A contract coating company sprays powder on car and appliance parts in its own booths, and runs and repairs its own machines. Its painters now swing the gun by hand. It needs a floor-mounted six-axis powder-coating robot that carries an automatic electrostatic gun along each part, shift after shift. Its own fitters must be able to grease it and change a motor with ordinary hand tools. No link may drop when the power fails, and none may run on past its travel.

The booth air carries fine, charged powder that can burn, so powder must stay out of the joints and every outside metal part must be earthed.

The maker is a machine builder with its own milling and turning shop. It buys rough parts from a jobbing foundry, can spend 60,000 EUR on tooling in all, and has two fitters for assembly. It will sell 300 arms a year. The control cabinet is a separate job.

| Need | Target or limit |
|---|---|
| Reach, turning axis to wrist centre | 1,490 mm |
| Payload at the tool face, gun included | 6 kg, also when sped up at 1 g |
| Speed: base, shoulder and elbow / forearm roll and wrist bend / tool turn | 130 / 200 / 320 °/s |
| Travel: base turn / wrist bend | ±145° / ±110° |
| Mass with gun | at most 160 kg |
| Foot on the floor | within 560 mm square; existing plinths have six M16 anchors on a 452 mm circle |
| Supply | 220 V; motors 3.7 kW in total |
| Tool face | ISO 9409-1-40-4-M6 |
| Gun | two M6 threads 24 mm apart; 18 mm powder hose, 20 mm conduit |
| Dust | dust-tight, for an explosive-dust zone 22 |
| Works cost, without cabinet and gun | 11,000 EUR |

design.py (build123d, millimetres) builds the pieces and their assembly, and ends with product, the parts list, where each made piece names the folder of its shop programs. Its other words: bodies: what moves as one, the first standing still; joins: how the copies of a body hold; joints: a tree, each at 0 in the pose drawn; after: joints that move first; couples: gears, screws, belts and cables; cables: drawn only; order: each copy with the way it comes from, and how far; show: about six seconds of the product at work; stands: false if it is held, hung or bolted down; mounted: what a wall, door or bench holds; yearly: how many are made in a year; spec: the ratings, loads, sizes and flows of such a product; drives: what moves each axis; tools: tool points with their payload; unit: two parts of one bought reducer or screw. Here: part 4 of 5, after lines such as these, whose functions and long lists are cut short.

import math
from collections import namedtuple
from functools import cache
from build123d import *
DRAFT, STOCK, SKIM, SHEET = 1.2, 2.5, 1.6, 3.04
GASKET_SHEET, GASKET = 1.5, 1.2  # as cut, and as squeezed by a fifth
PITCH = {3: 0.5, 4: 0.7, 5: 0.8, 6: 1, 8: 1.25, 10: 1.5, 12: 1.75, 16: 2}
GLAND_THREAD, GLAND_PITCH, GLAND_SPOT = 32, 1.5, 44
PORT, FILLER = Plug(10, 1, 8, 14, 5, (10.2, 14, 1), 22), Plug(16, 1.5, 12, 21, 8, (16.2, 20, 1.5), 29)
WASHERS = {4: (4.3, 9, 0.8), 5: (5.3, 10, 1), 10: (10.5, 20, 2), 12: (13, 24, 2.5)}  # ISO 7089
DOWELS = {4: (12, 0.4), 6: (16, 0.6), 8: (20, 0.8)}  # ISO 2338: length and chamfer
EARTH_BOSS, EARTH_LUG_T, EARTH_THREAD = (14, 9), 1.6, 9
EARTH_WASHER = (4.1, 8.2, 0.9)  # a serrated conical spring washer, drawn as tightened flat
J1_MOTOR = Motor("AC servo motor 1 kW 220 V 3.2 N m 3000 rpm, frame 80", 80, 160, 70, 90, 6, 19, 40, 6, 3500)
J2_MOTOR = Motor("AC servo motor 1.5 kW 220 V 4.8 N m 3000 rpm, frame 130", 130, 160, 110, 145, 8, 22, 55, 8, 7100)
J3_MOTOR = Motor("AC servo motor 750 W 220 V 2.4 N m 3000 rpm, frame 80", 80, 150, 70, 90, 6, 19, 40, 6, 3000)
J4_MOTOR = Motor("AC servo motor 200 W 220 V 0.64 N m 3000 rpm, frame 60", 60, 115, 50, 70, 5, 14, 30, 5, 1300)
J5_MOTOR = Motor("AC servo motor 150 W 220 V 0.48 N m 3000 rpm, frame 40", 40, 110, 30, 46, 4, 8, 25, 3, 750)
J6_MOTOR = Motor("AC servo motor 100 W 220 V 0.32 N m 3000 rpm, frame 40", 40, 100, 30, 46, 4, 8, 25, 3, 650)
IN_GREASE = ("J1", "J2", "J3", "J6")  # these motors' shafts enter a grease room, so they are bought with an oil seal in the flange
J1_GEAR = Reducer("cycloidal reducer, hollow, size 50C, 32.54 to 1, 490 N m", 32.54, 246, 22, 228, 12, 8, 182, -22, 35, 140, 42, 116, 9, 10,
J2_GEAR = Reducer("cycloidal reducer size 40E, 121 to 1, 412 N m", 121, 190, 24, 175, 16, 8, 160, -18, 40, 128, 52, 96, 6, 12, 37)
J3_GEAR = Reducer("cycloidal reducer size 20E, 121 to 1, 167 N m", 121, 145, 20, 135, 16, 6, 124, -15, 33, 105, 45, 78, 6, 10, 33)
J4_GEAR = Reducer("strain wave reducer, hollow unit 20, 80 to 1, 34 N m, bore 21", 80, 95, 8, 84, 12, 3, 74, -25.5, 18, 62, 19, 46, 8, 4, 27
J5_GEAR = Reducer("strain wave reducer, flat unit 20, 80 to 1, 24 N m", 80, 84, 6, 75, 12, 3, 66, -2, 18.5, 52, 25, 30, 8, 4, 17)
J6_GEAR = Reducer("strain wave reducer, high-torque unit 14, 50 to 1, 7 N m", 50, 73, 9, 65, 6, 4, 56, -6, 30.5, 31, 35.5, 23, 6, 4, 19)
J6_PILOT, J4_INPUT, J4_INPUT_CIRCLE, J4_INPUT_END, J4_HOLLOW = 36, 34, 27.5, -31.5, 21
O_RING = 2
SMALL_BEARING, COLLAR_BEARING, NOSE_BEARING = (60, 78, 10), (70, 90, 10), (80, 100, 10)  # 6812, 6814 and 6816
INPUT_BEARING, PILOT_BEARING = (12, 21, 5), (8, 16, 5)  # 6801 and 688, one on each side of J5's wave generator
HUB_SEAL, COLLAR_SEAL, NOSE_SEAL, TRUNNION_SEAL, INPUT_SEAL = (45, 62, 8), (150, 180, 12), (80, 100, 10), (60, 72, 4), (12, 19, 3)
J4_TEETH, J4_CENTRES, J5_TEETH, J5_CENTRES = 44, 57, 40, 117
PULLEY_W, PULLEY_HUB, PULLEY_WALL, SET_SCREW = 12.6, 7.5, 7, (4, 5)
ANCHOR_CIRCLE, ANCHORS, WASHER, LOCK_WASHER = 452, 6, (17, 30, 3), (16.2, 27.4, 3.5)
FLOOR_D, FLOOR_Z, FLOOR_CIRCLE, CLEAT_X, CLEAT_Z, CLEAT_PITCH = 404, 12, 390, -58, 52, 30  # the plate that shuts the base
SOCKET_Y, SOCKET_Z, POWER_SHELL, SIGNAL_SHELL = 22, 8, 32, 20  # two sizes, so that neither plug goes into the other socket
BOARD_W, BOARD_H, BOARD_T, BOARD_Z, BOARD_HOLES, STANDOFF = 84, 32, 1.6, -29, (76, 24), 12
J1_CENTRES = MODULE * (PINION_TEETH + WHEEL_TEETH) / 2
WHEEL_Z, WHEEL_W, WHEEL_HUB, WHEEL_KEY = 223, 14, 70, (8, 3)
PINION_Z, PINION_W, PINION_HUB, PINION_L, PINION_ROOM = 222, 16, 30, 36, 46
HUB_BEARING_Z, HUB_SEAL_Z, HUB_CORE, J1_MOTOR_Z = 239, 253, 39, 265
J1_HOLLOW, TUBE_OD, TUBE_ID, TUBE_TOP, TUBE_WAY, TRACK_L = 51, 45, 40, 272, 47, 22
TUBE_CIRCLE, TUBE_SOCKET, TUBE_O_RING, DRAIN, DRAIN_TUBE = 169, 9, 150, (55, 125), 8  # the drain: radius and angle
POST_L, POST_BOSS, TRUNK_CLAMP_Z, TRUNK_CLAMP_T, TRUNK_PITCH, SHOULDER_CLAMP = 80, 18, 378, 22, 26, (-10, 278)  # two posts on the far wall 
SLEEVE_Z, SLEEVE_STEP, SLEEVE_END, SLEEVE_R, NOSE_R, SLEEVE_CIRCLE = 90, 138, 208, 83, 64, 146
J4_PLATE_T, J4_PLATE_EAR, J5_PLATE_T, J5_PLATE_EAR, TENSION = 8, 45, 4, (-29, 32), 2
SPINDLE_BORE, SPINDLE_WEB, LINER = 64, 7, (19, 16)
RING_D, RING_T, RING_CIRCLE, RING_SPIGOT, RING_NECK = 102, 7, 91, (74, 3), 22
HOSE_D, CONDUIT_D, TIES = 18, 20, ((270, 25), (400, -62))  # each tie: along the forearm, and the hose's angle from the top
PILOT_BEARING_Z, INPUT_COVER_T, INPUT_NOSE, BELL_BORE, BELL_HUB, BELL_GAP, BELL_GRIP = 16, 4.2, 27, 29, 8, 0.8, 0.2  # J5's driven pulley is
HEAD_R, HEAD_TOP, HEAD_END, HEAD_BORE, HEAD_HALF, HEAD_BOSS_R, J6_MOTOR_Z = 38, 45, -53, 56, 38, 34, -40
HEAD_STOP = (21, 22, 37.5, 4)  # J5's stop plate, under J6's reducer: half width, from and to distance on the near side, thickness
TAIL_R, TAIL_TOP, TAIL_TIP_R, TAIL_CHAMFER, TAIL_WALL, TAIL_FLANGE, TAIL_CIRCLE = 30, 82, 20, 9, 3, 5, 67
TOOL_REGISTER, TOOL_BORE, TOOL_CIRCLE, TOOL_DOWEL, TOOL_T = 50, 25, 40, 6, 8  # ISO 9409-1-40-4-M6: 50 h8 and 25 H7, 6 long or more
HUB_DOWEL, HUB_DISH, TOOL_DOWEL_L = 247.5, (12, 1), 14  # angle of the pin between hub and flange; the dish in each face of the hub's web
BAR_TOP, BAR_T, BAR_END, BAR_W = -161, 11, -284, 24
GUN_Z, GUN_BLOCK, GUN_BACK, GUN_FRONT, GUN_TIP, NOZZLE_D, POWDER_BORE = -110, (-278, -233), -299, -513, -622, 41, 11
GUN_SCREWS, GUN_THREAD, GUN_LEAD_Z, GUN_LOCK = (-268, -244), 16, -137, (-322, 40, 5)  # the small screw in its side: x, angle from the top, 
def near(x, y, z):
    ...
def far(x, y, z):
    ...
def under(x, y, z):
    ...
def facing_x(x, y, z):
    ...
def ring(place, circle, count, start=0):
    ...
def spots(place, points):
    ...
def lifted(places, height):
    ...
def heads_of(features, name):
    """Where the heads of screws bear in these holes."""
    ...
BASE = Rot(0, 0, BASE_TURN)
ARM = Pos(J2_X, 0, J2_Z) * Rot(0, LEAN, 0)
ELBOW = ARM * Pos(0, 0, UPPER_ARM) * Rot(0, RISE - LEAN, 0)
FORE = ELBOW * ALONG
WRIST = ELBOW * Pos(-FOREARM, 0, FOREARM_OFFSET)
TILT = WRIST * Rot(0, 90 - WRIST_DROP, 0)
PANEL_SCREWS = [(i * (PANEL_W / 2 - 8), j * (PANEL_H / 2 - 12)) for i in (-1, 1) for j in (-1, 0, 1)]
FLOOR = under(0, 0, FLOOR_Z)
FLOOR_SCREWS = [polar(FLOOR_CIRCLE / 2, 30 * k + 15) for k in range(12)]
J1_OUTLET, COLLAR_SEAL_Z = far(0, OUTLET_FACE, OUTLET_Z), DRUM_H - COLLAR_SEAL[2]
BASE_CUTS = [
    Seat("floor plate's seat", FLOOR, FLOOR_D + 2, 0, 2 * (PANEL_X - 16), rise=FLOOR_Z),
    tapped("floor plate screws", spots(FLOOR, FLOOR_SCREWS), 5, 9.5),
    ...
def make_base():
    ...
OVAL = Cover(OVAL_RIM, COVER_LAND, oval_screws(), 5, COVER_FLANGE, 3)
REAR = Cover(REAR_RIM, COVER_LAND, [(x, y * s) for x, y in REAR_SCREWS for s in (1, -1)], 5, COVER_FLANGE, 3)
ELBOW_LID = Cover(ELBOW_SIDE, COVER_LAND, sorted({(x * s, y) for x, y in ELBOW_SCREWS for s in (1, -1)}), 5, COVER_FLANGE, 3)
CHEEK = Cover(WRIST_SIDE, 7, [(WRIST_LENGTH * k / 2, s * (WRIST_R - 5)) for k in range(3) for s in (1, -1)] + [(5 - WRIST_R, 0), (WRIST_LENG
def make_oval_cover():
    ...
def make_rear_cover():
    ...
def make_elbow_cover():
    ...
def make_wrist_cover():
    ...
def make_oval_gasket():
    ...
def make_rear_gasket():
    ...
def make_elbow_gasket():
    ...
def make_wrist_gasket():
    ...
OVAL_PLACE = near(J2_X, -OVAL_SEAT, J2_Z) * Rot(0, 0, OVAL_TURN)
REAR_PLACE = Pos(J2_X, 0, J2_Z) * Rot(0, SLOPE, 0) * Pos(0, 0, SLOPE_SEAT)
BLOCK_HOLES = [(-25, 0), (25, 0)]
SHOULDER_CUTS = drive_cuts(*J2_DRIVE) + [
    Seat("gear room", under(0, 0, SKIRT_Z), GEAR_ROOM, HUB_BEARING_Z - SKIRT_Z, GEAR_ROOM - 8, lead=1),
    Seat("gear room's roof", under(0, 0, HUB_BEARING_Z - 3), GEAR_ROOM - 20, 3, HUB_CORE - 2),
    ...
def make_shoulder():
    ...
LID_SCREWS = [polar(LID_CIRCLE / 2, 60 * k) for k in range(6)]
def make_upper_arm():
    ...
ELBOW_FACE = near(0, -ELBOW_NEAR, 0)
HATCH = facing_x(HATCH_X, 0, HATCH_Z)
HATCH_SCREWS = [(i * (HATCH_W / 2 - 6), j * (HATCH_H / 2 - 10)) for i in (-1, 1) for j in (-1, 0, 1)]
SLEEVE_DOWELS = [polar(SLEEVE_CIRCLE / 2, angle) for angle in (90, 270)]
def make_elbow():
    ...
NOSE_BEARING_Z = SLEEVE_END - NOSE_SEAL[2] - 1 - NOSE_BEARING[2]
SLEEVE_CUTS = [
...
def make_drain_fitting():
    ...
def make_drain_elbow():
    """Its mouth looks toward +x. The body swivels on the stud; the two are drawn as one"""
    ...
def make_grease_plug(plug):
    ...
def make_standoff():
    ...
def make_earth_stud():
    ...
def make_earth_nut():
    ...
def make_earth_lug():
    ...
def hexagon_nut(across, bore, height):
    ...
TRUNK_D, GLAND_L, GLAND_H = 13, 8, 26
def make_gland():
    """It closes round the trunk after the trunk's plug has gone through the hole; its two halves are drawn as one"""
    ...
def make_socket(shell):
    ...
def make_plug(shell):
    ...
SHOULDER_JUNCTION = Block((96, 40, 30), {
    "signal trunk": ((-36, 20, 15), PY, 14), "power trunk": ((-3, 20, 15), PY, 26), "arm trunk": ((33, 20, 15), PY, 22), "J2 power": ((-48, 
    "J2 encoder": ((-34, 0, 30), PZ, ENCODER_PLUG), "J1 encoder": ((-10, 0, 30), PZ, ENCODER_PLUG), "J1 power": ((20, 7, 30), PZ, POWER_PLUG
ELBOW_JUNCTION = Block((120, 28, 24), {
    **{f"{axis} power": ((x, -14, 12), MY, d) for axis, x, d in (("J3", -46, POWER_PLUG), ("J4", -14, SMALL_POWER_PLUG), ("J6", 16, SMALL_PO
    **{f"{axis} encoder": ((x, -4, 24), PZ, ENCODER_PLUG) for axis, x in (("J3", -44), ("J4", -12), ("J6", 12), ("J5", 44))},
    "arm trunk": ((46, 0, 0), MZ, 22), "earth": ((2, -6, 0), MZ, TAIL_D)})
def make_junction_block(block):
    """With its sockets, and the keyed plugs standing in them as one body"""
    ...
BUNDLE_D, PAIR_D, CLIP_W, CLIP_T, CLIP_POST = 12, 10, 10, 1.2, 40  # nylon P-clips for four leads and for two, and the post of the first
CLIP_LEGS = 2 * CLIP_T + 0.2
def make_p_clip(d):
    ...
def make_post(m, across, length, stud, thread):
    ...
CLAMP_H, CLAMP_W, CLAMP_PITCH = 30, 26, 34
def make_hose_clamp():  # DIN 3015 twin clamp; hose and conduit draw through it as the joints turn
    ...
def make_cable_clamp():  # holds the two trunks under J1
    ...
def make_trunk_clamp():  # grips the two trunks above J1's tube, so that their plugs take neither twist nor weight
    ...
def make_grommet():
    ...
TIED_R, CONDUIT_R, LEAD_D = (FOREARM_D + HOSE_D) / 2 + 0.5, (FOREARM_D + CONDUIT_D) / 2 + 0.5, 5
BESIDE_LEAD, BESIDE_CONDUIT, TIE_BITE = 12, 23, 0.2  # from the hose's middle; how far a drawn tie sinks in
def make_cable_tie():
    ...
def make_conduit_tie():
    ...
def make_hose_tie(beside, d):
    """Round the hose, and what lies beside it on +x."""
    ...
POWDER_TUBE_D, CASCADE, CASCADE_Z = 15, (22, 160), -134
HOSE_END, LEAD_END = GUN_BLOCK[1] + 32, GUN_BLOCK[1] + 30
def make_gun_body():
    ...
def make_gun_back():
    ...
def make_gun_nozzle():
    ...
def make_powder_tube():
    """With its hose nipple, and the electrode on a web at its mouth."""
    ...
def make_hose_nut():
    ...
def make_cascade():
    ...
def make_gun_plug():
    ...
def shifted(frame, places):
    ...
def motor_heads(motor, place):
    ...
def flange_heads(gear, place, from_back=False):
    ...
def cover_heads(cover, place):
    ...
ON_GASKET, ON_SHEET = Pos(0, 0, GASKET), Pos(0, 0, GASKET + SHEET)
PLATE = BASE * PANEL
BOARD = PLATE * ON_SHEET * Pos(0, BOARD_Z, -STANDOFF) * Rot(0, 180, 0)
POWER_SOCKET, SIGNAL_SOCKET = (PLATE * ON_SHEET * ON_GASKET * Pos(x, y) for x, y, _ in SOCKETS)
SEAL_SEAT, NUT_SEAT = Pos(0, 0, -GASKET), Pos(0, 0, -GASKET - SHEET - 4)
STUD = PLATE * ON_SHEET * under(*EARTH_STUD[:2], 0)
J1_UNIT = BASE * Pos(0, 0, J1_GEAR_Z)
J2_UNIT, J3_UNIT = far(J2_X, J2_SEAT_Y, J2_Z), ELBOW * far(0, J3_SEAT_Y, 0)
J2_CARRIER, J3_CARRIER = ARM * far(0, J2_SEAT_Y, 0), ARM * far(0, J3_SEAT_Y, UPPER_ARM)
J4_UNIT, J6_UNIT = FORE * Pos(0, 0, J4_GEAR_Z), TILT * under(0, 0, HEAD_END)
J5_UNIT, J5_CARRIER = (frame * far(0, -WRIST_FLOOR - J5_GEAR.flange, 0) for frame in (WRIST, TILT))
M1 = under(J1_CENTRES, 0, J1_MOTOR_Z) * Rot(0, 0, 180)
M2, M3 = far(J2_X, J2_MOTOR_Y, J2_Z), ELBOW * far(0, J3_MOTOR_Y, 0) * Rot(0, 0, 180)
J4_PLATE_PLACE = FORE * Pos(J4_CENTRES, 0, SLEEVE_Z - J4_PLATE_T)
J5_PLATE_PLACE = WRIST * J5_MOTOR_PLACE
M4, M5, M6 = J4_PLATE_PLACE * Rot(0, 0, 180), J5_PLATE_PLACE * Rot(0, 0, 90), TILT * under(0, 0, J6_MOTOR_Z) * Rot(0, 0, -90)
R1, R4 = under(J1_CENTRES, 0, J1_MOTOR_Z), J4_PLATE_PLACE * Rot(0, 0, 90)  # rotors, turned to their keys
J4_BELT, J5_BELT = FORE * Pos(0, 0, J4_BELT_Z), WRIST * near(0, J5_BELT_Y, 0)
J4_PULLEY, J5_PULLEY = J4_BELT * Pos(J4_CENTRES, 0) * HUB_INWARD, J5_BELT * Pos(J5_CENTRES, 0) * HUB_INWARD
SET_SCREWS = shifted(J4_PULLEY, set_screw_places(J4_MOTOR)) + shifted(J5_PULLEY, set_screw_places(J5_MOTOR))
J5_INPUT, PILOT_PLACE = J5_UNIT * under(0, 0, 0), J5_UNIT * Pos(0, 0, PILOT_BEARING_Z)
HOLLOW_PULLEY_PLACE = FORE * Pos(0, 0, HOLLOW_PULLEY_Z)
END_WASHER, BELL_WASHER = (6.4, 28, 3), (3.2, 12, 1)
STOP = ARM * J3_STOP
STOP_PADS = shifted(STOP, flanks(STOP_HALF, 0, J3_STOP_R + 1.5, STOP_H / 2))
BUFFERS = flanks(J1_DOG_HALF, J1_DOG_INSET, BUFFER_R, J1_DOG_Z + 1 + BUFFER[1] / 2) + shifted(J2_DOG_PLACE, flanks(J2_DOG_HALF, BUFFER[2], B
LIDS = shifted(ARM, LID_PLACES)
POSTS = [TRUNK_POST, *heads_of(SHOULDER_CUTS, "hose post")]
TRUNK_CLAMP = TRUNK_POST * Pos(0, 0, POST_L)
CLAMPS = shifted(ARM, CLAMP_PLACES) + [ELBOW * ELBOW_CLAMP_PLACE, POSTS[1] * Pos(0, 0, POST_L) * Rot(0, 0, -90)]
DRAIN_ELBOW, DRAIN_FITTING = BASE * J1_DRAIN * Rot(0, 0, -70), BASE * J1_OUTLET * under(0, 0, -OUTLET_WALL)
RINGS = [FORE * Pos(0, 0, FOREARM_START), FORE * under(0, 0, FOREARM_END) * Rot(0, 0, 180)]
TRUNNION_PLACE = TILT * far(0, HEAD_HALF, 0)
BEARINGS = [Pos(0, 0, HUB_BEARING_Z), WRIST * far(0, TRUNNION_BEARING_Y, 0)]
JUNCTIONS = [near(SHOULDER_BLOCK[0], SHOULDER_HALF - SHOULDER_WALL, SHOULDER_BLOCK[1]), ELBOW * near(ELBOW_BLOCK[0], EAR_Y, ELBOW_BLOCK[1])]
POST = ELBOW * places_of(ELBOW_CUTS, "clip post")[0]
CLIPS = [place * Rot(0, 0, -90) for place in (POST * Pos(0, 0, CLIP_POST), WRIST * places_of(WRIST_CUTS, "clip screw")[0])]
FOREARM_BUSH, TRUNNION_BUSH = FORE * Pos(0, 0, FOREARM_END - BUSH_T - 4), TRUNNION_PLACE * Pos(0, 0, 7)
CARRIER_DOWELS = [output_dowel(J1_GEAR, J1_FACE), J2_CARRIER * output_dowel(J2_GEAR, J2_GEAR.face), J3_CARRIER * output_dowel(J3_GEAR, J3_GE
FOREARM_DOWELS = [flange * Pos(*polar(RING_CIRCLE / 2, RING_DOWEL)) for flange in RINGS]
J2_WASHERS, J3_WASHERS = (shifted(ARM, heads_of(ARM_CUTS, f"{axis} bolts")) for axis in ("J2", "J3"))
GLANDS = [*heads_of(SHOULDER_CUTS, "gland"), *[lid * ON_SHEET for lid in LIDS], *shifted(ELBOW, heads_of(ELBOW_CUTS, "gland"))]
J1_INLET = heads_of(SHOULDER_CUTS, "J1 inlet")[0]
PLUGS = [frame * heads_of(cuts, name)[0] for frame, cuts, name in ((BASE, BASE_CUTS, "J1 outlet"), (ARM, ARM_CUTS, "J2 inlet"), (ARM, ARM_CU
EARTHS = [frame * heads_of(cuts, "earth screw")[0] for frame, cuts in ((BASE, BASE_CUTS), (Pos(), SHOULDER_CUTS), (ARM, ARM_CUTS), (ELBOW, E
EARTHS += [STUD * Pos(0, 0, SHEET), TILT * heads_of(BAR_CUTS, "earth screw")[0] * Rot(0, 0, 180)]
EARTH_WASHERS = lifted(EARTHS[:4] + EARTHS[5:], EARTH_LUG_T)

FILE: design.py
EARTH_HEADS = lifted(EARTH_WASHERS, EARTH_WASHER[2])
CLEAT_SEALS = spots(BASE * FLOOR * ON_SHEET, CLEAT_HOLES)
BLOCK_SEALS = heads_of(SHOULDER_CUTS, "junction screws")
J4_SLOTS, J5_SLOTS = spots(J4_PLATE_PLACE * under(0, 0, 0), J4_PLATE_SLOTS), spots(J5_PLATE_PLACE * Pos(0, 0, J5_PLATE_T), J5_PLATE_SCREWS)
TIE_PLACES = [FORE * Pos(0, 0, z) * Rot(0, 0, angle) for z, angle in TIES]
# the small ties on the hanging hose and over the elbow: z runs along the hose, and x points to what is tied to it
LEAD_TIES = [Plane(at, x_dir=across, z_dir=along).location for at, across, along in (((-276, -30, 948), (1, 5, 0), (5, -1, 3.6)), ((-211, -58, 1130), (0, 1, 0), (1, 0, 4)))]
HOSE_TIE = ELBOW * Plane((-36, -6, 184), x_dir=(-3, 18, -8), z_dir=(20, 2, -3)).location
ANCHOR_PLACES = shifted(BASE, heads_of(BASE_CUTS, "anchors"))
WRIST_COVERS = shifted(WRIST, CHEEKS)

# Socket cap screws: the body that carries them, thread, length, and where their heads bear.
# All but those of covers, lids, ports, earths and the board are set with medium thread locker; so are the set screws and the posts. Each earth screw is locked by its spring washer.
SCREWS = {
    "Anchor bolt": ("base", 16, 30, lifted(ANCHOR_PLACES, WASHER[2] + LOCK_WASHER[2])),  # M16 x 60 into the foundation, drawn only above the floor
    "J1 case bolt": ("base", 8, 35, shifted(BASE, heads_of(BASE_CUTS, "reducer bolts"))),
    "Connector plate screw": ("base", 5, 12, spots(PLATE * ON_SHEET, PANEL_SCREWS)),
    "Floor plate screw": ("base", 5, 12, spots(BASE * FLOOR * ON_SHEET, FLOOR_SCREWS)),
    "Cable clamp screw": ("base", 5, 14, lifted(CLEAT_SEALS, WASHERS[5][2])),
    "Base earth screw": ("base", 4, 10, [EARTH_HEADS[0]]),
    "Board screw": ("base", 3, 6, spots(BOARD * Pos(0, 0, BOARD_T), BOARD_SCREWS)),
    "J1 carrier bolt": ("shoulder", 10, 80, ring(under(0, 0, J1_BOTTOM + 3), J1_GEAR.out_circle, J1_GEAR.out_count)),
    "Collar bolt": ("shoulder", 8, 25, heads_of(COLLAR_CUTS, "shoulder bolts")),
    "Cable tube screw": ("base", 5, 30, shifted(BASE, heads_of(TUBE_FLANGE_CUTS, "screws"))),
    "J1 motor screw": ("shoulder", 6, 20, motor_heads(J1_MOTOR, M1)),
    "Pinion screw": ("J1 rotor", 6, 16, [under(J1_CENTRES, 0, PINION_Z - END_WASHER[2])]),
    "J2 case bolt": ("shoulder", 8, 40, flange_heads(J2_GEAR, J2_UNIT)),
    "J2 motor screw": ("shoulder", 8, 25, motor_heads(J2_MOTOR, M2)),
    "J2 input screw": ("J2 rotor", 8, 25, [M2 * Pos(0, 0, J2_MOTOR.reach + input_web(J2_MOTOR))]),
    "Oval cover screw": ("shoulder", 5, 12, cover_heads(OVAL, OVAL_PLACE)),
    "Rear cover screw": ("shoulder", 5, 12, cover_heads(REAR, REAR_PLACE)),
    "Shoulder junction screw": ("shoulder", 4, 16, lifted(BLOCK_SEALS, WASHERS[4][2])),
    "Shoulder earth screw": ("shoulder", 4, 10, [EARTH_HEADS[1]]),
    "Trunk clamp screw": ("shoulder", 6, 30, lifted([TRUNK_CLAMP], TRUNK_CLAMP_T)),
    "Shoulder clamp screw": ("shoulder", 6, 40, lifted(CLAMPS[3:], CLAMP_H)),
    "J2 carrier bolt": ("upper arm", 12, 35, lifted(J2_WASHERS, WASHERS[12][2])),
    "J3 carrier bolt": ("upper arm", 10, 30, lifted(J3_WASHERS, WASHERS[10][2])),
    "J3 stop screw": ("upper arm", 6, 20, shifted(STOP, heads_of(STOP_CUTS, "screws"))),
    "Arm earth screw": ("upper arm", 4, 10, [EARTH_HEADS[2]]),
    "Lid screw": ("upper arm", 4, 10, [place for lid in LIDS for place in spots(lid * ON_SHEET, LID_SCREWS)]),
    "Clamp screw": ("upper arm", 6, 40, lifted(CLAMPS[:2], CLAMP_H)),
    "J3 case bolt": ("elbow", 6, 30, flange_heads(J3_GEAR, J3_UNIT)),
    "J3 motor screw": ("elbow", 6, 20, motor_heads(J3_MOTOR, M3)),
    "J3 input screw": ("J3 rotor", 6, 20, [M3 * Pos(0, 0, J3_MOTOR.reach + input_web(J3_MOTOR))]),
    "Elbow cover screw": ("elbow", 5, 12, cover_heads(ELBOW_LID, ELBOW * ELBOW_FACE)),
    "Hatch screw": ("elbow", 4, 10, spots(ELBOW * HATCH * ON_SHEET, HATCH_SCREWS)),
    "Elbow junction screw": ("elbow", 4, 35, spots(JUNCTIONS[1] * Pos(0, 0, ELBOW_JUNCTION.size[2]), BLOCK_HOLES)),
    "Elbow clip screw": ("elbow", 4, 10, lifted(CLIPS[:1], CLIP_LEGS)),
    "Elbow earth screw": ("elbow", 4, 10, [EARTH_HEADS[3]]),
    "Elbow clamp screw": ("elbow", 6, 40, lifted(CLAMPS[2:3], CLAMP_H)),
    "Sleeve bolt": ("elbow", 6, 45, shifted(FORE, heads_of(SLEEVE_CUTS, "bolts"))),
    "Sleeve port screw": ("elbow", 4, 8, shifted(FORE, heads_of(SLEEVE_CUTS, "belt port"))),
    "Sleeve side screw": ("elbow", 4, 8, shifted(FORE, heads_of(SLEEVE_CUTS, "test port"))),
    "J4 case screw": ("elbow", 3, 14, flange_heads(J4_GEAR, J4_UNIT, True)),
    "J4 motor screw": ("elbow", 5, 14, motor_heads(J4_MOTOR, M4)),
    "J4 plate screw": ("elbow", 5, 20, lifted(J4_SLOTS, WASHERS[5][2])),
    "J4 pulley screw": ("J4 input", 3, 16, shifted(HOLLOW_PULLEY_PLACE, heads_of(HOLLOW_PULLEY_CUTS, "screws"))),
    "J4 output screw": ("forearm", 4, 12, ring(FORE * Pos(0, 0, J4_FACE + SPINDLE_WEB), J4_GEAR.out_circle, J4_GEAR.out_count)),
    "Forearm root screw": ("forearm", 4, 14, shifted(RINGS[0], heads_of(RING_CUTS, "screws"))),
    "Forearm tip screw": ("forearm", 4, 16, shifted(RINGS[1], heads_of(RING_CUTS, "screws"))),
    "J5 case screw": ("forearm", 3, 14, shifted(J5_INPUT, heads_of(INPUT_COVER_CUTS, "screws"))),
    "J5 pulley screw": ("J5 input", 3, 8, [J5_INPUT * Pos(0, 0, BELL_END + BELL_WASHER[2])]),
    "J5 motor screw": ("forearm", 4, 10, shifted(J5_PLATE_PLACE, heads_of(J5_PLATE_CUTS, "motor screws"))),
    "J5 plate screw": ("forearm", 4, 10, lifted(J5_SLOTS, WASHERS[4][2])),
    "Wrist clip screw": ("forearm", 4, 8, lifted(CLIPS[1:], CLIP_LEGS)),
    "Near cheek screw": ("forearm", 3, 12, cover_heads(CHEEK, WRIST_COVERS[0])),
    "Far cheek screw": ("forearm", 3, 12, cover_heads(CHEEK, WRIST_COVERS[1])),
    "J5 output screw": ("head", 4, 10, ring(TILT * far(0, J5_OUTPUT_Y + HEAD_WEB, 0), J5_GEAR.out_circle, J5_GEAR.out_count, output_start(J5_GEAR))),
    "Trunnion screw": ("head", 4, 20, shifted(TRUNNION_PLACE, heads_of(TRUNNION_CUTS, "screws"))),
    "J6 motor screw": ("head", 4, 12, shifted(TILT, heads_of(HEAD_CUTS, "motor screws"))),
    "J6 case screw": ("head", 4, 16, [flange_heads(J6_GEAR, J6_UNIT)[k] for k in (0, 3, 4, 5)]),
    "Head stop screw": ("head", 4, 20, lifted(flange_heads(J6_GEAR, J6_UNIT)[1:3], HEAD_STOP[3])),
    "J4 stop screw": ("elbow", 6, 12, shifted(FORE, heads_of(SLEEVE_CUTS, "stop screw"))),
    "J5 stop screw": ("forearm", 6, 20, shifted(WRIST, heads_of(WRIST_CUTS, "stop screws"))),
    "Tail cap screw": ("head", 3, 12, ring(TILT * Pos(0, 0, TAIL_SEAT + TAIL_FLANGE), TAIL_CIRCLE, 4, 45)),
    "J6 input screw": ("J6 rotor", 3, 10, [M6 * Pos(0, 0, J6_MOTOR.reach + input_web(J6_MOTOR))]),
    "Tool hub screw": ("flange", 4, 10, shifted(TILT, heads_of(TOOL_HUB_CUTS, "output screws"))),
    "Tool flange screw": ("flange", 4, 10, shifted(TILT, heads_of(TOOL_FLANGE_CUTS, "hub screws"))),
    "Adapter screw": ("flange", 6, 12, shifted(TILT, heads_of(ADAPTER_CUTS, "tool screws"))),
    "Crank screw": ("flange", 8, 20, shifted(TILT, heads_of(ADAPTER_CUTS, "crank screw"))),
    "Knuckle screw": ("flange", 8, 16, shifted(TILT, heads_of(BAR_CUTS, "knuckle"))),
    "Gun screw": ("flange", 6, 20, shifted(TILT, heads_of(BAR_CUTS, "gun screws"))),
    "Bar earth screw": ("flange", 4, 10, [EARTH_HEADS[4]]),
}


def each(places, piece):
    return [place * piece for place in places]


def dowels(places, d):
    """Each stands half in either piece."""
    return each(lifted(places, -DOWELS[d][0] / 2), make_dowel(d))


def screws(name):
    _, m, length, places = SCREWS[name]
    return each(places, make_cap_screw(m, length))


if __name__ == "__main__":
    assembly = Compound(children=[
        BASE * make_base(),  # Base-1
        *each(ANCHOR_PLACES, sleeve_of(*WASHER)),  # Anchor washer
        *each(lifted(ANCHOR_PLACES, WASHER[2]), make_lock_washer()),  # Anchor lock washer
        PLATE * make_connector_gasket(),  # Connector gasket-1
        PLATE * ON_GASKET * make_connector_plate(),  # Connector plate-1
        POWER_SOCKET * SEAL_SEAT * sleeve_of(POWER_SHELL, POWER_SHELL + 8, GASKET_SHEET),  # Socket seal-1
        POWER_SOCKET * make_socket(POWER_SHELL),  # Socket-1
        POWER_SOCKET * make_plug(POWER_SHELL),  # Plug-1
        POWER_SOCKET * NUT_SEAT * hexagon_nut(POWER_SHELL + 4, POWER_SHELL, 4),  # Socket nut-1
        SIGNAL_SOCKET * SEAL_SEAT * sleeve_of(SIGNAL_SHELL, SIGNAL_SHELL + 8, GASKET_SHEET),  # Signal seal-1
        SIGNAL_SOCKET * make_socket(SIGNAL_SHELL),  # Signal socket-1
        SIGNAL_SOCKET * make_plug(SIGNAL_SHELL),  # Signal plug-1
        SIGNAL_SOCKET * NUT_SEAT * hexagon_nut(SIGNAL_SHELL + 4, SIGNAL_SHELL, 4),  # Signal nut-1
        *each(spots(BOARD * Pos(0, 0, -STANDOFF), BOARD_SCREWS), make_standoff()),  # Standoff
        BOARD * make_battery_board(),  # Battery board-1
        BASE * FLOOR * make_floor_gasket(),  # Floor gasket-1
        BASE * FLOOR * ON_GASKET * make_floor_plate(),  # Floor plate-1
        BASE * Pos(0, 0, FLOOR_Z - GASKET) * make_cable_clamp(),  # Cable clamp-1
        *each(CLEAT_SEALS, sleeve_of(*WASHERS[5])),  # Clamp seal
        *each(EARTHS, make_earth_lug()),  # Earth lug
        *each(EARTH_WASHERS, sleeve_of(*EARTH_WASHER)),  # Earth washer
        STUD * make_earth_stud(),  # Earth stud-1
        STUD * Pos(0, 0, SHEET + EARTH_LUG_T) * make_earth_nut(),  # Earth nut-1
        J1_UNIT * make_reducer_case(J1_GEAR),  # J1 reducer case-1
        J1_UNIT * Pos(0, 0, o_ring_z(J1_GEAR)) * make_o_ring(o_ring_bore(J1_GEAR)),  # J1 O-ring-1
        Pos(0, 0, J1_GEAR_Z) * make_reducer_output(J1_GEAR),  # J1 reducer output-1
        Pos() * make_centre_gear(),  # J1 reducer input-1
        Pos() * make_collar(),  # Collar-1
        Pos(0, 0, COLLAR_SEAL_Z) * make_lip_seal(COLLAR_SEAL),  # Collar seal-1
        *dowels(CARRIER_DOWELS, 8),  # Carrier dowel
        Pos(0, 0, COLLAR_BEARING_Z) * make_inner_ring(COLLAR_BEARING),  # Collar inner ring-1
        Pos(0, 0, COLLAR_BEARING_Z) * make_outer_ring(COLLAR_BEARING),  # Collar outer ring-1
        Pos(0, 0, WHEEL_Z) * make_wheel(),  # Wheel-1
        Pos(J1_CENTRES, 0, PINION_Z) * make_pinion(),  # Pinion-1
        under(J1_CENTRES, 0, PINION_Z) * sleeve_of(*END_WASHER),  # End washer-1
        *each(BEARINGS, make_inner_ring(SMALL_BEARING)),  # Bearing inner ring
        *each(BEARINGS, make_outer_ring(SMALL_BEARING)),  # Bearing outer ring
        Pos(0, 0, HUB_SEAL_Z) * make_lip_seal(HUB_SEAL),  # Hub seal-1
        Pos(0, 0, TUBE_FOOT) * make_cable_tube(),  # Cable tube-1
        BASE * make_tube_flange(),  # Tube flange-1
        DRAIN_ELBOW * make_drain_elbow(),  # Drain elbow-1
        DRAIN_FITTING * make_drain_fitting(),  # Drain fitting-1
        Pos(0, 0, (J1_BACK + O_RING_FLOOR) / 2) * make_o_ring(TUBE_O_RING),  # Tube O-ring-1
        *each([Pos(0, 0, TUBE_TOP), under(0, 0, FLANGE_FOOT)], make_grommet()),  # Grommet
        Pos() * make_shoulder(),  # Shoulder-1
        *each(BUFFERS, make_buffer()),  # Buffer
        OVAL_PLACE * make_oval_gasket(),  # Oval gasket-1
        OVAL_PLACE * ON_GASKET * make_oval_cover(),  # Oval cover-1
        REAR_PLACE * make_rear_gasket(),  # Rear gasket-1
        REAR_PLACE * ON_GASKET * make_rear_cover(),  # Rear cover-1
        J1_INLET * sleeve_of(*FILLER.ring),  # Filler ring-1
        J1_INLET * Pos(0, 0, FILLER.ring[2]) * make_grease_plug(FILLER),  # Filler plug-1
        *each(PLUGS, sleeve_of(*PORT.ring)),  # Plug ring
        *each(lifted(PLUGS, PORT.ring[2]), make_grease_plug(PORT)),  # Grease plug
        JUNCTIONS[0] * make_junction_block(SHOULDER_JUNCTION),  # Junction block-1
        *each(BLOCK_SEALS, sleeve_of(*WASHERS[4])),  # Junction seal
        *each(POSTS, make_post(6, 10, POST_L, 10, 12)),  # Clamp post
        TRUNK_CLAMP * make_trunk_clamp(),  # Trunk clamp-1
        *each(GLANDS, make_gland()),  # Gland
        *each(lifted(LIDS, GASKET - 4), hexagon_nut(38, GLAND_THREAD, 4)),  # Gland nut
        STOP * make_stop_block(),  # Stop block-1
        *each(STOP_PADS, make_stop_pad()),  # Stop pad
        J2_UNIT * make_reducer_case(J2_GEAR),  # J2 reducer case-1
        J2_UNIT * Pos(0, 0, o_ring_z(J2_GEAR)) * make_o_ring(o_ring_bore(J2_GEAR)),  # J2 O-ring-1
        J2_CARRIER * make_reducer_output(J2_GEAR),  # J2 reducer output-1
        M2 * make_input_gear(J2_GEAR, J2_MOTOR),  # J2 reducer input-1
        ARM * make_upper_arm(),  # Upper arm-1
        *each(J2_WASHERS, sleeve_of(*WASHERS[12])),  # J2 washer
        *each(J3_WASHERS, sleeve_of(*WASHERS[10])),  # J3 washer
        *each(LIDS, make_lid_gasket()),  # Lid gasket
        *each(lifted(LIDS, GASKET), make_arm_lid()),  # Arm lid
        *each(CLAMPS, make_hose_clamp()),  # Hose clamp
        J3_UNIT * make_reducer_case(J3_GEAR),  # J3 reducer case-1
        J3_UNIT * Pos(0, 0, o_ring_z(J3_GEAR)) * make_o_ring(o_ring_bore(J3_GEAR)),  # J3 O-ring-1
        J3_CARRIER * make_reducer_output(J3_GEAR),  # J3 reducer output-1
        M3 * make_input_gear(J3_GEAR, J3_MOTOR),  # J3 reducer input-1
        ELBOW * make_elbow(),  # Elbow-1
        ELBOW * ELBOW_FACE * make_elbow_gasket(),  # Elbow gasket-1
        ELBOW * ELBOW_FACE * ON_GASKET * make_elbow_cover(),  # Elbow cover-1
        ELBOW * HATCH * make_hatch_gasket(),  # Hatch gasket-1
        ELBOW * HATCH * ON_GASKET * make_hatch(),  # Hatch-1
        JUNCTIONS[1] * make_junction_block(ELBOW_JUNCTION),  # Elbow junction-1
        POST * make_post(4, 7, CLIP_POST, 6, 10),  # Clip post-1
        CLIPS[0] * make_p_clip(BUNDLE_D),  # Elbow clip-1
        FORE * make_sleeve(),  # Sleeve-1
        *dowels(spots(FORE * Pos(0, 0, SLEEVE_Z), SLEEVE_DOWELS), 6),  # Sleeve dowel
        J4_UNIT * make_reducer_case(J4_GEAR),  # J4 reducer case-1
        J4_UNIT * make_reducer_output(J4_GEAR),  # J4 reducer output-1
        J4_UNIT * make_hollow_input(),  # J4 reducer input-1
        HOLLOW_PULLEY_PLACE * make_hollow_pulley(),  # Hollow pulley-1
        J4_PLATE_PLACE * make_j4_plate(),  # J4 plate-1
        *each(J4_SLOTS, sleeve_of(*WASHERS[5])),  # J4 washer
        J4_PULLEY * make_pulley(J4_TEETH, J4_MOTOR),  # J4 pulley-1
        J4_BELT * make_belt(J4_TEETH, J4_CENTRES),  # J4 belt-1
        FORE * Pos(0, 0, NOSE_BEARING_Z) * make_inner_ring(NOSE_BEARING),  # Nose inner ring-1
        FORE * Pos(0, 0, NOSE_BEARING_Z) * make_outer_ring(NOSE_BEARING),  # Nose outer ring-1
        FORE * Pos(0, 0, SLEEVE_END - NOSE_SEAL[2]) * make_lip_seal(NOSE_SEAL),  # Nose seal-1
        FORE * make_spindle(),  # Spindle-1
        FORE * make_liner(),  # Liner-1
        *each(RINGS, make_forearm_flange()),  # Forearm flange
        *dowels(FOREARM_DOWELS, 4),  # Forearm dowel
        FOREARM_BUSH * make_forearm_bush(),  # Forearm bush-1
        RINGS[0] * Pos(0, 0, RING_NECK) * make_forearm_tube(),  # Forearm tube-1
        TIE_PLACES[0] * make_conduit_tie(),  # Conduit tie-1
        TIE_PLACES[1] * make_cable_tie(),  # Cable tie-1
        *each(LEAD_TIES, make_hose_tie(BESIDE_LEAD, LEAD_D)),  # Lead tie
        HOSE_TIE * make_hose_tie(BESIDE_CONDUIT, CONDUIT_D),  # Hose tie-1
        WRIST * make_wrist_body(),  # Wrist body-1
        WRIST * near(0, TRUNNION_BEARING_Y, 0) * make_lip_seal(TRUNNION_SEAL),  # Trunnion seal-1
        CLIPS[1] * make_p_clip(PAIR_D),  # Wrist clip-1
        *each(WRIST_COVERS, make_wrist_gasket()),  # Wrist gasket
        *each(lifted(WRIST_COVERS, GASKET), make_wrist_cover()),  # Wrist cover
        J5_UNIT * make_reducer_case(J5_GEAR),  # J5 reducer case-1
        J5_CARRIER * make_reducer_output(J5_GEAR),  # J5 reducer output-1
        J5_INPUT * make_flat_input(),  # J5 reducer input-1
        PILOT_PLACE * make_inner_ring(PILOT_BEARING),  # Pilot inner ring-1
        PILOT_PLACE * make_outer_ring(PILOT_BEARING),  # Pilot outer ring-1
        J5_INPUT * Pos(0, 0, INPUT_SEAT) * make_inner_ring(INPUT_BEARING),  # Input inner ring-1

        J5_INPUT * Pos(0, 0, INPUT_SEAT) * make_outer_ring(INPUT_BEARING),  # Input outer ring-1
        J5_INPUT * make_input_cover(),  # Input cover-1
        J5_INPUT * Pos(0, 0, INPUT_SEAL_Z) * make_lip_seal(INPUT_SEAL),  # Input seal-1
        J5_PLATE_PLACE * make_j5_plate(),  # J5 plate-1
        *each(J5_SLOTS, sleeve_of(*WASHERS[4])),  # J5 washer
        J5_PULLEY * make_pulley(J5_TEETH, J5_MOTOR),  # J5 pulley-1
        J5_INPUT * make_plain_pulley(),  # J5 plain pulley-1
        J5_INPUT * Pos(0, 0, BELL_END) * sleeve_of(*BELL_WASHER),  # Pulley washer-1
        J5_BELT * make_belt(J5_TEETH, J5_CENTRES),  # J5 belt-1
        *each(SET_SCREWS, make_set_screw()),  # Set screw
        TILT * make_head(),  # Head-1
        TRUNNION_PLACE * make_trunnion(),  # Trunnion-1
        TRUNNION_BUSH * make_trunnion_bush(),  # Trunnion bush-1
        TILT * Pos(0, 0, HEAD_TOP) * make_tail_gasket(),  # Tail gasket-1
        TILT * make_tail_cap(),  # Tail cap-1
        J6_UNIT * make_reducer_case(J6_GEAR),  # J6 reducer case-1
        J6_UNIT * make_reducer_output(J6_GEAR),  # J6 reducer output-1
        J6_UNIT * Pos(0, 0, J6_GEAR.flange) * make_head_stop(),  # Head stop-1
        M6 * make_input_gear(J6_GEAR, J6_MOTOR),  # J6 reducer input-1
        TILT * make_tool_hub(),  # Tool hub-1
        TILT * make_tool_flange(),  # Tool flange-1
        *dowels([TILT * Pos(*HUB_PIN, HUB_FLOOR)], 4),  # Flange dowel
        TILT * under(*TOOL_PIN, TOOL_FACE + TOOL_DOWEL) * make_dowel(TOOL_DOWEL, TOOL_DOWEL_L),  # Tool dowel-1
        TILT * make_adapter(),  # Adapter-1
        TILT * make_crank(),  # Crank-1
        TILT * make_gun_bar(),  # Gun bar-1
        TILT * make_gun_back(),  # Gun back-1
        TILT * make_gun_body(),  # Gun body-1
        TILT * make_gun_nozzle(),  # Gun nozzle-1
        TILT * make_powder_tube(),  # Gun powder tube-1
        TILT * facing_x(GUN_BACK, 0, CASCADE_Z) * make_cascade(),  # Gun cascade-1
        TILT * facing_x(HOSE_END - 18, 0, GUN_Z) * make_hose_nut(),  # Gun hose nut-1
        TILT * facing_x(GUN_BLOCK[1], 0, GUN_LEAD_Z) * make_gun_plug(),  # Gun plug-1
        M1 * make_motor_stator(J1_MOTOR),  # J1 stator-1
        R1 * make_motor_rotor(J1_MOTOR),  # J1 rotor-1
        M1 * make_motor_brake(J1_MOTOR),  # J1 brake-1
        M1 * make_motor_encoder(J1_MOTOR),  # J1 encoder-1
        M2 * make_motor_stator(J2_MOTOR),  # J2 stator-1
        M2 * make_motor_rotor(J2_MOTOR),  # J2 rotor-1
        M2 * make_motor_brake(J2_MOTOR),  # J2 brake-1
        M2 * make_motor_encoder(J2_MOTOR),  # J2 encoder-1
        M3 * make_motor_stator(J3_MOTOR),  # J3 stator-1
        M3 * make_motor_rotor(J3_MOTOR),  # J3 rotor-1
        M3 * make_motor_brake(J3_MOTOR),  # J3 brake-1
        M3 * make_motor_encoder(J3_MOTOR),  # J3 encoder-1
        M4 * make_motor_stator(J4_MOTOR),  # J4 stator-1
        R4 * make_motor_rotor(J4_MOTOR),  # J4 rotor-1
        M4 * make_motor_brake(J4_MOTOR),  # J4 brake-1
        M4 * make_motor_encoder(J4_MOTOR),  # J4 encoder-1
        M5 * make_motor_stator(J5_MOTOR),  # J5 stator-1
        M5 * make_motor_rotor(J5_MOTOR),  # J5 rotor-1
        M5 * make_motor_brake(J5_MOTOR),  # J5 brake-1
        M5 * make_motor_encoder(J5_MOTOR),  # J5 encoder-1
        M6 * make_motor_stator(J6_MOTOR),  # J6 stator-1
        M6 * make_motor_rotor(J6_MOTOR),  # J6 rotor-1
        M6 * make_motor_brake(J6_MOTOR),  # J6 brake-1
        M6 * make_motor_encoder(J6_MOTOR),  # J6 encoder-1
        *screws("Anchor bolt"),  # Anchor bolt
        *screws("J1 case bolt"),  # J1 case bolt
        *screws("Connector plate screw"),  # Connector plate screw
        *screws("Floor plate screw"),  # Floor plate screw
        *screws("Cable clamp screw"),  # Cable clamp screw
        *screws("Base earth screw"),  # Base earth screw
        *screws("Board screw"),  # Board screw
        *screws("J1 carrier bolt"),  # J1 carrier bolt
        *screws("Collar bolt"),  # Collar bolt
        *screws("Cable tube screw"),  # Cable tube screw
        *screws("J1 motor screw"),  # J1 motor screw
        *screws("Pinion screw"),  # Pinion screw
        *screws("J2 case bolt"),  # J2 case bolt
        *screws("J2 motor screw"),  # J2 motor screw
        *screws("J2 input screw"),  # J2 input screw
        *screws("Oval cover screw"),  # Oval cover screw
        *screws("Rear cover screw"),  # Rear cover screw
        *screws("Shoulder junction screw"),  # Shoulder junction screw
        *screws("Shoulder earth screw"),  # Shoulder earth screw
        *screws("Trunk clamp screw"),  # Trunk clamp screw
        *screws("Shoulder clamp screw"),  # Shoulder clamp screw
        *screws("J2 carrier bolt"),  # J2 carrier bolt
        *screws("J3 carrier bolt"),  # J3 carrier bolt
        *screws("J3 stop screw"),  # J3 stop screw
        *screws("Arm earth screw"),  # Arm earth screw
        *screws("Lid screw"),  # Lid screw
        *screws("Clamp screw"),  # Clamp screw
        *screws("J3 case bolt"),  # J3 case bolt
        *screws("J3 motor screw"),  # J3 motor screw
        *screws("J3 input screw"),  # J3 input screw
        *screws("Elbow cover screw"),  # Elbow cover screw
        *screws("Hatch screw"),  # Hatch screw
        *screws("Elbow junction screw"),  # Elbow junction screw
        *screws("Elbow clip screw"),  # Elbow clip screw
        *screws("Elbow earth screw"),  # Elbow earth screw
        *screws("Elbow clamp screw"),  # Elbow clamp screw
        *screws("Sleeve bolt"),  # Sleeve bolt
        *screws("Sleeve port screw"),  # Sleeve port screw
        *screws("Sleeve side screw"),  # Sleeve side screw
        *screws("J4 case screw"),  # J4 case screw
        *screws("J4 motor screw"),  # J4 motor screw
        *screws("J4 plate screw"),  # J4 plate screw
        *screws("J4 pulley screw"),  # J4 pulley screw
        *screws("J4 output screw"),  # J4 output screw
        *screws("Forearm root screw"),  # Forearm root screw
        *screws("Forearm tip screw"),  # Forearm tip screw
        *screws("J5 case screw"),  # J5 case screw
        *screws("J5 pulley screw"),  # J5 pulley screw
        *screws("J5 motor screw"),  # J5 motor screw
        *screws("J5 plate screw"),  # J5 plate screw
        *screws("Wrist clip screw"),  # Wrist clip screw
        *screws("Near cheek screw"),  # Near cheek screw
        *screws("Far cheek screw"),  # Far cheek screw
        *screws("J5 output screw"),  # J5 output screw
        *screws("Trunnion screw"),  # Trunnion screw
        *screws("J6 motor screw"),  # J6 motor screw
        *screws("J6 case screw"),  # J6 case screw
        *screws("Head stop screw"),  # Head stop screw
        *screws("J4 stop screw"),  # J4 stop screw
        *screws("J5 stop screw"),  # J5 stop screw
        *screws("Tail cap screw"),  # Tail cap screw
        *screws("J6 input screw"),  # J6 input screw
        *screws("Tool hub screw"),  # Tool hub screw
        *screws("Tool flange screw"),  # Tool flange screw
        *screws("Adapter screw"),  # Adapter screw
        *screws("Crank screw"),  # Crank screw
        *screws("Knuckle screw"),  # Knuckle screw
        *screws("Gun screw"),  # Gun screw
        *screws("Bar earth screw"),  # Bar earth screw
    ])


# ================================================================ the product
def point(place, x=0, y=0, z=0):
    return [round(v, 3) for v in (place * Pos(x, y, z)).position]


def way(place, x=0, y=0, z=1):
    return [round(v, 5) for v in ((place * Pos(x, y, z)).position - place.position).normalized()]


def copies(name, count=None):
    return [f"{name}-{k + 1}" for k in range(count or len(SCREWS[name][3]))]


def made(folder, material, finish, **more):
    return {"folder": folder, "material": material, "finish": finish, **more}


def bought(name, material, finish, grams, **more):
    return {"bought": name, "material": material, "finish": finish, "grams": grams, **more}


def female(places, d, depth, pitch=None):
    return [{"male": False, "d": d, "pitch": pitch or PITCH[d], "from": point(place), "to": point(place, z=-depth)} for place in places]


def male(d, pitch, start, end):
    return [{"male": True, "d": d, "pitch": pitch, "from": [0, 0, start], "to": [0, 0, end]}]


ORANGE, CAST, STEEL = "#d9481c paint", "aluminium A356", "alloy steel"  # the links' castings are heat treated to T6
MOTORS = dict(J1=J1_MOTOR, J2=J2_MOTOR, J3=J3_MOTOR, J4=J4_MOTOR, J5=J5_MOTOR, J6=J6_MOTOR)
GEARS = dict(J1=(J1_GEAR, 7060, 6860, 1080), J2=(J2_GEAR, 2780, 6370, 350), J3=(J3_GEAR, 895, 3665, 240),  # grams of case, output and input
             J4=(J4_GEAR, 1015, 285, 80), J5=(J5_GEAR, 315, 298, 37), J6=(J6_GEAR, 400, 95, 25))


def drive_pieces(axis):
    motor, (gear, *grams) = MOTORS[axis], GEARS[axis]
    name = f"{motor.name}, with {'oil seal, ' * (axis in IN_GREASE)}thermal protector, 24 V brake and 17-bit absolute encoder"
    flange = female(ring(Pos(), motor.circle, 4, 45), motor.screw, motor_flange_t(motor)) if motor.frame == 40 else []
    shaft_end = lambda z: female([Pos(0, 0, z)], SHAFT_END[motor.shaft], 2.5 * SHAFT_END[motor.shaft])
    case = female(ring(Pos(0, 0, gear.flange), gear.circle, gear.count), gear.screw, gear.flange) + female(spots(under(0, 0, gear.back), TUBE_SCREWS), 5, 10) if gear is J1_GEAR else []
    output = [] if gear is J1_GEAR else female(ring(Pos(0, 0, gear.face), gear.out_circle, gear.out_count, output_start(gear)), gear.out_screw, output_depth(gear))
    pulley = female(ring(under(0, 0, J4_INPUT_END), J4_INPUT_CIRCLE, 6), 3, 4.5) if gear is J4_GEAR else shaft_end(BELL_END - BELL_GRIP) if gear is J5_GEAR else []
    return {
        f"{axis} stator": bought(name, "aluminium", "black paint", round(0.55 * motor.grams), threads=flange),
        f"{axis} rotor": bought(name, STEEL, "bright steel", round(0.22 * motor.grams), threads=shaft_end(motor.reach)),
        f"{axis} brake": bought(name, STEEL, "grey steel", round(0.18 * motor.grams)),
        f"{axis} encoder": bought(name, "PA6-GF30", "#b01818 plastic", round(0.05 * motor.grams)),
        f"{axis} reducer case": bought(gear.name, STEEL, ORANGE if gear is J6_GEAR else "grey steel", grams[0], threads=case),
        f"{axis} reducer output": bought(gear.name, "bearing steel", "bright steel", grams[1], threads=output),
        f"{axis} reducer input": bought(gear.name, STEEL, "bright steel", grams[2], threads=pulley),
    }


def pulley_threads(motor):
    return [thread for place in set_screw_places(motor) for thread in female([place], *SET_SCREW)]


GUN = "automatic electrostatic powder gun 100 kV 100 uA, 10 V supply, flat-jet nozzle"
# the plugs' ribbed back shells grip and seal their cables
POWER_CONNECTOR = f"circular power connector {POWER_SHELL} mm, 26 poles (10 of 25 A, 16 of 5 A), 500 V, IP65, keyed socket with plug"
SIGNAL_CONNECTOR = f"circular signal connector {SIGNAL_SHELL} mm, 19 poles of 3 A, 60 V, IP65, keyed socket with plug"
PIECES = {
    "Base": made("base", "cast iron", ORANGE),
    "Shoulder": made("shoulder", CAST, ORANGE),
    "Oval cover": made("oval_cover", CAST, ORANGE),
    "Rear cover": made("rear_cover", CAST, ORANGE),
    "Upper arm": made("upper_arm", CAST, ORANGE),
    "Elbow": made("elbow", CAST, ORANGE),
    "Elbow cover": made("elbow_cover", CAST, ORANGE),
    "Sleeve": made("sleeve", CAST, ORANGE),
    "Wrist body": made("wrist_body", CAST, ORANGE),
    "Wrist cover": made("wrist_cover", CAST, ORANGE),
    "Head": made("head", CAST, ORANGE),
    "Collar": made("collar", "steel C45", ORANGE),
    "Wheel": made("wheel", "alloy steel 42CrMo4", "bright steel"),
    "Pinion": made("pinion", "alloy steel 42CrMo4", "bright steel"),
    "Spindle": made("spindle", "steel C45", ORANGE),
    "Liner": made("liner", "aluminium 6061-T6", "grey anodised aluminium"),
    "Forearm flange": made("forearm_flange", "aluminium 6061-T6", ORANGE),
    "Forearm tube": made("forearm_tube", "aluminium 6061-T6", ORANGE),
    "Cable tube": made("cable_tube", "mild steel S235", "zinc steel"),
    "Tube flange": made("tube_flange", "aluminium 6061-T6", "aluminium"),
    "Hollow pulley": made("hollow_pulley", "aluminium 6061-T6", "aluminium"),
    "Trunnion": made("trunnion", "steel C45", "blackened steel"),
    "Tail cap": made("tail_cap", "aluminium 6061-T6", ORANGE),
    "Tool hub": made("tool_hub", "steel C45", "blackened steel"),
    "Tool flange": made("tool_flange", "steel C45", "blackened steel"),
    "Adapter": made("adapter", "aluminium 6061-T6", "#26262a paint"),
    "Crank": made("crank", "steel C45", "blackened steel"),
    "Gun bar": made("gun_bar", "aluminium 6061-T6", "#26262a paint"),
    "Stop block": made("stop_block", "mild steel S235", ORANGE),
    "Head stop": made("head_stop", "mild steel S235", ORANGE),
    "Stop pad": made("stop_pad", "rubber NBR", "#8a5a30 rubber"),
    "Buffer": made("buffer", "rubber NBR", "#8f2c10 rubber"),
    "Forearm bush": made("forearm_bush", "rubber NBR", "black rubber"),
    "Trunnion bush": made("trunnion_bush", "rubber NBR", "black rubber"),
    "J4 plate": made("j4_plate", "aluminium 6061-T6", "aluminium"),
    "J5 plate": made("j5_plate", "aluminium 6061-T6", "aluminium"),
    "Connector plate": made("connector_plate", "mild steel S235", ORANGE),
    "Arm lid": made("arm_lid", "aluminium 5052-H32", ORANGE),
    "Floor plate": made("floor_plate", "aluminium 5052-H32", ORANGE),
    "Hatch": made("hatch", "aluminium 5052-H32", ORANGE),
    **{f"{name} gasket": made(f"{name.lower()}_gasket", "rubber NBR", "#8f2c10 rubber") for name in ("Floor", "Connector", "Oval", "Rear", "Lid", "Elbow", "Hatch", "Wrist", "Tail")},
    "Battery board": made("battery_board", "FR4", "green plastic"),
    "Input cover": made("input_cover", "steel C45", "blackened steel"),
    "J5 plain pulley": made("j5_plain_pulley", "aluminium 6061-T6", "aluminium"),
    **{name: piece for axis in MOTORS for name, piece in drive_pieces(axis).items()},
    **{f"{axis} O-ring": {"bought": f"ORING {o_ring_bore(GEARS[axis][0]):g}x{O_RING}"} for axis in ("J1", "J2", "J3")},
    "Bearing inner ring": bought("ball bearing 6812-2RS C3, 60 x 78 x 10", "bearing steel", "bright steel", 55),
    "Bearing outer ring": bought("ball bearing 6812-2RS C3, 60 x 78 x 10", "bearing steel", "bright steel", 50),
    "Nose inner ring": bought("ball bearing 6816-2RS C3, 80 x 100 x 10", "bearing steel", "bright steel", 80),
    "Nose outer ring": bought("ball bearing 6816-2RS C3, 80 x 100 x 10", "bearing steel", "bright steel", 70),
    "Collar inner ring": bought("open ball bearing 6814 C3, 70 x 90 x 10", "bearing steel", "bright steel", 72),
    "Collar outer ring": bought("open ball bearing 6814 C3, 70 x 90 x 10", "bearing steel", "bright steel", 62),
    "Input inner ring": bought("ball bearing 6801-2Z C3, 12 x 21 x 5", "bearing steel", "bright steel", 3.3),
    "Input outer ring": bought("ball bearing 6801-2Z C3, 12 x 21 x 5", "bearing steel", "bright steel", 2.8),
    "Pilot inner ring": bought("ball bearing 688-2Z C3, 8 x 16 x 5", "bearing steel", "bright steel", 2.1),
    "Pilot outer ring": bought("ball bearing 688-2Z C3, 8 x 16 x 5", "bearing steel", "bright steel", 1.8),
    "Tube O-ring": {"bought": f"ORING {TUBE_O_RING}x{O_RING}"},
    "Hub seal": bought("radial shaft seal 45 x 62 x 8", "rubber FKM", "brown rubber", 18),
    "Collar seal": bought("radial shaft seal 150 x 180 x 12, with dust lip", "rubber NBR", "black rubber", 120),
    "Input seal": bought("radial shaft seal 12 x 19 x 3", "rubber NBR", "black rubber", 1),
    "Trunnion seal": bought("radial shaft seal 60 x 72 x 4", "rubber NBR", "black rubber", 6),
    "Nose seal": bought("radial shaft seal 80 x 100 x 10", "rubber NBR", "black rubber", 38),
    "J4 pulley": bought("flanged toothed pulley, round-tooth 3 mm, 44 teeth, 9 wide, bore 14 with keyway 5", "aluminium", "aluminium", 50, threads=pulley_threads(J4_MOTOR)),
    "J5 pulley": bought("flanged toothed pulley, round-tooth 3 mm, 40 teeth, 9 wide, bore 8 with keyway 3", "aluminium", "aluminium", 41, threads=pulley_threads(J5_MOTOR)),
    "Pulley washer": bought("shaft end washer 3.2 x 12 x 1", "steel", "blackened steel", 0.8),
    "J4 belt": bought("timing belt round-tooth 3 mm, 9 wide, endless, 246 long, 82 teeth", "rubber", "black rubber", 5),
    "J5 belt": bought("timing belt round-tooth 3 mm, 9 wide, endless, 354 long, 118 teeth", "rubber", "black rubber", 7),
    "Set screw": {"bought": "ISO4026 M4x5"},
    "Sleeve dowel": {"bought": "ISO2338 6x16"},
    "Tool dowel": {"bought": "ISO2338 6x14"},
    "Flange dowel": {"bought": "ISO2338 4x12"},
    "Carrier dowel": {"bought": "ISO2338 8x20"},
    "Forearm dowel": {"bought": "ISO2338 4x12"},
    "J2 washer": {"bought": "ISO7089 M12"},  # 300 HV
    "J3 washer": {"bought": "ISO7089 M10"},  # 300 HV
    "Anchor washer": {"bought": "ISO7089 M16"},
    "Anchor lock washer": bought("spring lock washer M16, DIN 127 B, 16.2 x 27.4 x 3.5", "spring steel", "blackened steel", 9),
    "Earth washer": bought("serrated conical spring washer M4, 4.1 x 8.2 x 0.9", "spring steel", "zinc steel", 0.3),
    "J4 washer": {"bought": "ISO7089 M5"},
    "J5 washer": {"bought": "ISO7089 M4"},
    "Clamp seal": {"bought": "NYLON M5"},
    "Junction seal": {"bought": "NYLON M4"},
    "Plug ring": bought("flat sealing ring DIN 7603 10 x 14 x 1, aluminium", "aluminium", "aluminium", 0.2),
    "Filler ring": bought("flat sealing ring DIN 7603 16 x 20 x 1.5, aluminium", "aluminium", "aluminium", 0.4),
    "Earth stud": {"bought": "STUD M4x12"},
    "Earth nut": {"bought": "ISO10511 M4"},
    "Earth lug": bought("bare ring terminal 2.5 mm2, M4", "copper, tinned", "tin", 1.2),
    "Standoff": bought(f"closed-end clinch spacer M3 x {STANDOFF}, knurled shank {STANDOFF_D}", "zinc steel", "zinc steel", 1.1, threads=female([Pos(0, 0, STANDOFF)], 3, 5)),
    "End washer": bought("shaft end washer 6.4 x 28 x 3", "steel", "blackened steel", 14),
    "Grease plug": bought("screw plug DIN 908 M10 x 1", "steel", ORANGE, 7, threads=male(PORT.thread, PORT.pitch, 0, -PORT.length)),
    "Filler plug": bought("screw plug DIN 908 M16 x 1.5", "steel", ORANGE, 23, threads=male(FILLER.thread, FILLER.pitch, 0, -FILLER.length)),
    "Drain elbow": bought("push-in elbow M10 x 1 taper, 8 mm tube, swivelling, for grease", "brass", "nickel", 28, threads=male(PORT.thread, PORT.pitch, 0, -FITTING_THREAD[0])),
    "Drain fitting": bought("push-in fitting M10 x 1 taper, 8 mm tube, straight, for grease", "brass", "nickel", 17, threads=male(PORT.thread, PORT.pitch, 0, -FITTING_THREAD[0])),
    "Gland": bought("split cable gland M32 x 1.5 for cables with plugs, IP66, with a slit insert for 13 mm", "PC", "black plastic", 24, threads=male(GLAND_THREAD, GLAND_PITCH, 0, -GLAND_L)),
    "Gland nut": bought("split gland lock nut M32 x 1.5", "PC", "black plastic", 3, threads=female([Pos(0, 0, 4)], GLAND_THREAD, 4, GLAND_PITCH)),
    "Socket": bought(POWER_CONNECTOR, "zinc", "nickel", 90, threads=male(POWER_SHELL, 1, 0, -12)),
    "Plug": bought(POWER_CONNECTOR, "zinc", "nickel", 120),
    "Socket seal": bought("flat sealing ring 32 x 40 x 1.5", "rubber NBR", "black rubber", 1),
    "Socket nut": bought("panel nut M32 x 1", "brass", "nickel", 11, threads=female([Pos(0, 0, 4)], POWER_SHELL, 4, 1)),
    "Signal socket": bought(SIGNAL_CONNECTOR, "zinc", "nickel", 35, threads=male(SIGNAL_SHELL, 1, 0, -12)),
    "Signal plug": bought(SIGNAL_CONNECTOR, "zinc", "nickel", 50),
    "Signal seal": bought("flat sealing ring 20 x 28 x 1.5", "rubber NBR", "black rubber", 0.6),
    "Signal nut": bought("panel nut M20 x 1", "brass", "nickel", 6, threads=female([Pos(0, 0, 4)], SIGNAL_SHELL, 4, 1)),
    "Junction block": bought("harness junction block with 4 power and 3 signal sockets and plugs, each coded for its place, and an earth tail, 500 V 25 A", "PA6-GF30 V0", "grey plastic", 190, threads=female(spots(under(0, 0, 0), BLOCK_HOLES), 4, 10)),
    "Elbow junction": bought("harness junction strip with 5 power and 4 signal sockets and plugs, each coded for its place, and an earth tail, 500 V 16 A", "PA6-GF30 V0", "grey plastic", 150),
    "Elbow clip": bought(f"nylon P-clip for {BUNDLE_D} mm, M4", "PA6", "black plastic", 0.95, flexible=True),
    "Wrist clip": bought(f"nylon P-clip for {PAIR_D} mm, M4", "PA6", "black plastic", 0.85, flexible=True),
    "Clip post": bought(f"hexagon spacer M4 x {CLIP_POST}, male and female", "zinc steel", "zinc steel", 12, threads=male(4, PITCH[4], 0, -6) + female([Pos(0, 0, CLIP_POST)], 4, 10)),
    "Clamp post": bought(f"hexagon spacer M6 x {POST_L}, male and female", "zinc steel", "zinc steel", 54, threads=male(6, PITCH[6], 0, -10) + female([Pos(0, 0, POST_L)], 6, 12)),
    "Trunk clamp": bought("twin cable clamp, 14 and 9 mm, M6", "PP", "black plastic", 19),
    "Hose clamp": bought("twin hose clamp DIN 3015, 18 and 20 mm", "PP", "black plastic", 32),
    "Cable clamp": bought("twin cable clamp on a foot, 14 and 9 mm", "PP", "black plastic", 55, threads=female(spots(under(0, 0, 0), CLEAT_HOLES), 5, 12)),
    "Grommet": bought("tube end grommet for a bore of 40 mm", "rubber NBR", "black rubber", 5),
    "Cable tie": bought("cable tie 4.8 x 370", "PA6", "#e8dcc8 plastic", 2, flexible=True),
    "Conduit tie": bought("cable tie 4.8 x 370", "PA6", "#e8dcc8 plastic", 2, flexible=True),
    "Lead tie": bought("cable tie 2.5 x 100", "PA6", "#e8dcc8 plastic", 0.25, flexible=True),
    "Hose tie": bought("cable tie 2.5 x 160", "PA6", "#e8dcc8 plastic", 0.35, flexible=True),
    "Gun back": bought(GUN, "PA6-GF30", "#26262a plastic", 150, threads=female([under(x, 0, BAR_TOP) for x in GUN_SCREWS], 6, GUN_THREAD)),
    "Gun body": bought(GUN, "acetal (POM)", "#d08c14 plastic", 290),
    "Gun nozzle": bought(GUN, "acetal (POM)", "#464c50 plastic", 90),
    "Gun powder tube": bought(GUN, "PTFE", "#c8c8c4 plastic", 60),
    "Gun cascade": bought(GUN, "epoxy", "black plastic", 120),
    "Gun hose nut": bought(GUN, "acetal (POM)", "black plastic", 5),
    "Gun plug": bought(GUN, "brass", "nickel", 15),
    **{name: {"bought": f"ISO4762 M{m}x{length}", "finish": ORANGE if any(word in name for word in ("cover", "cheek", "Forearm", "J1 case", "J6 case", "Connector", "Sleeve", "Tail", "Lid", "Hatch")) else "blackened steel"} for name, (_, m, length, _) in SCREWS.items()},
}


def one(*names):
    return [name if name[-2] == "-" else f"{name}-1" for name in names]


def motor_case(axis):
    return one(f"{axis} stator", f"{axis} brake", f"{axis} encoder")


def motor_unit(axis):
    return motor_case(axis) + one(f"{axis} rotor")


def gear_unit(axis):
    return one(*(f"{axis} reducer {part}" for part in ("case", "output", "input")))


GUN_PARTS = one("Gun back", "Gun body", "Gun nozzle", "Gun powder tube", "Gun cascade", "Gun hose nut", "Gun plug")
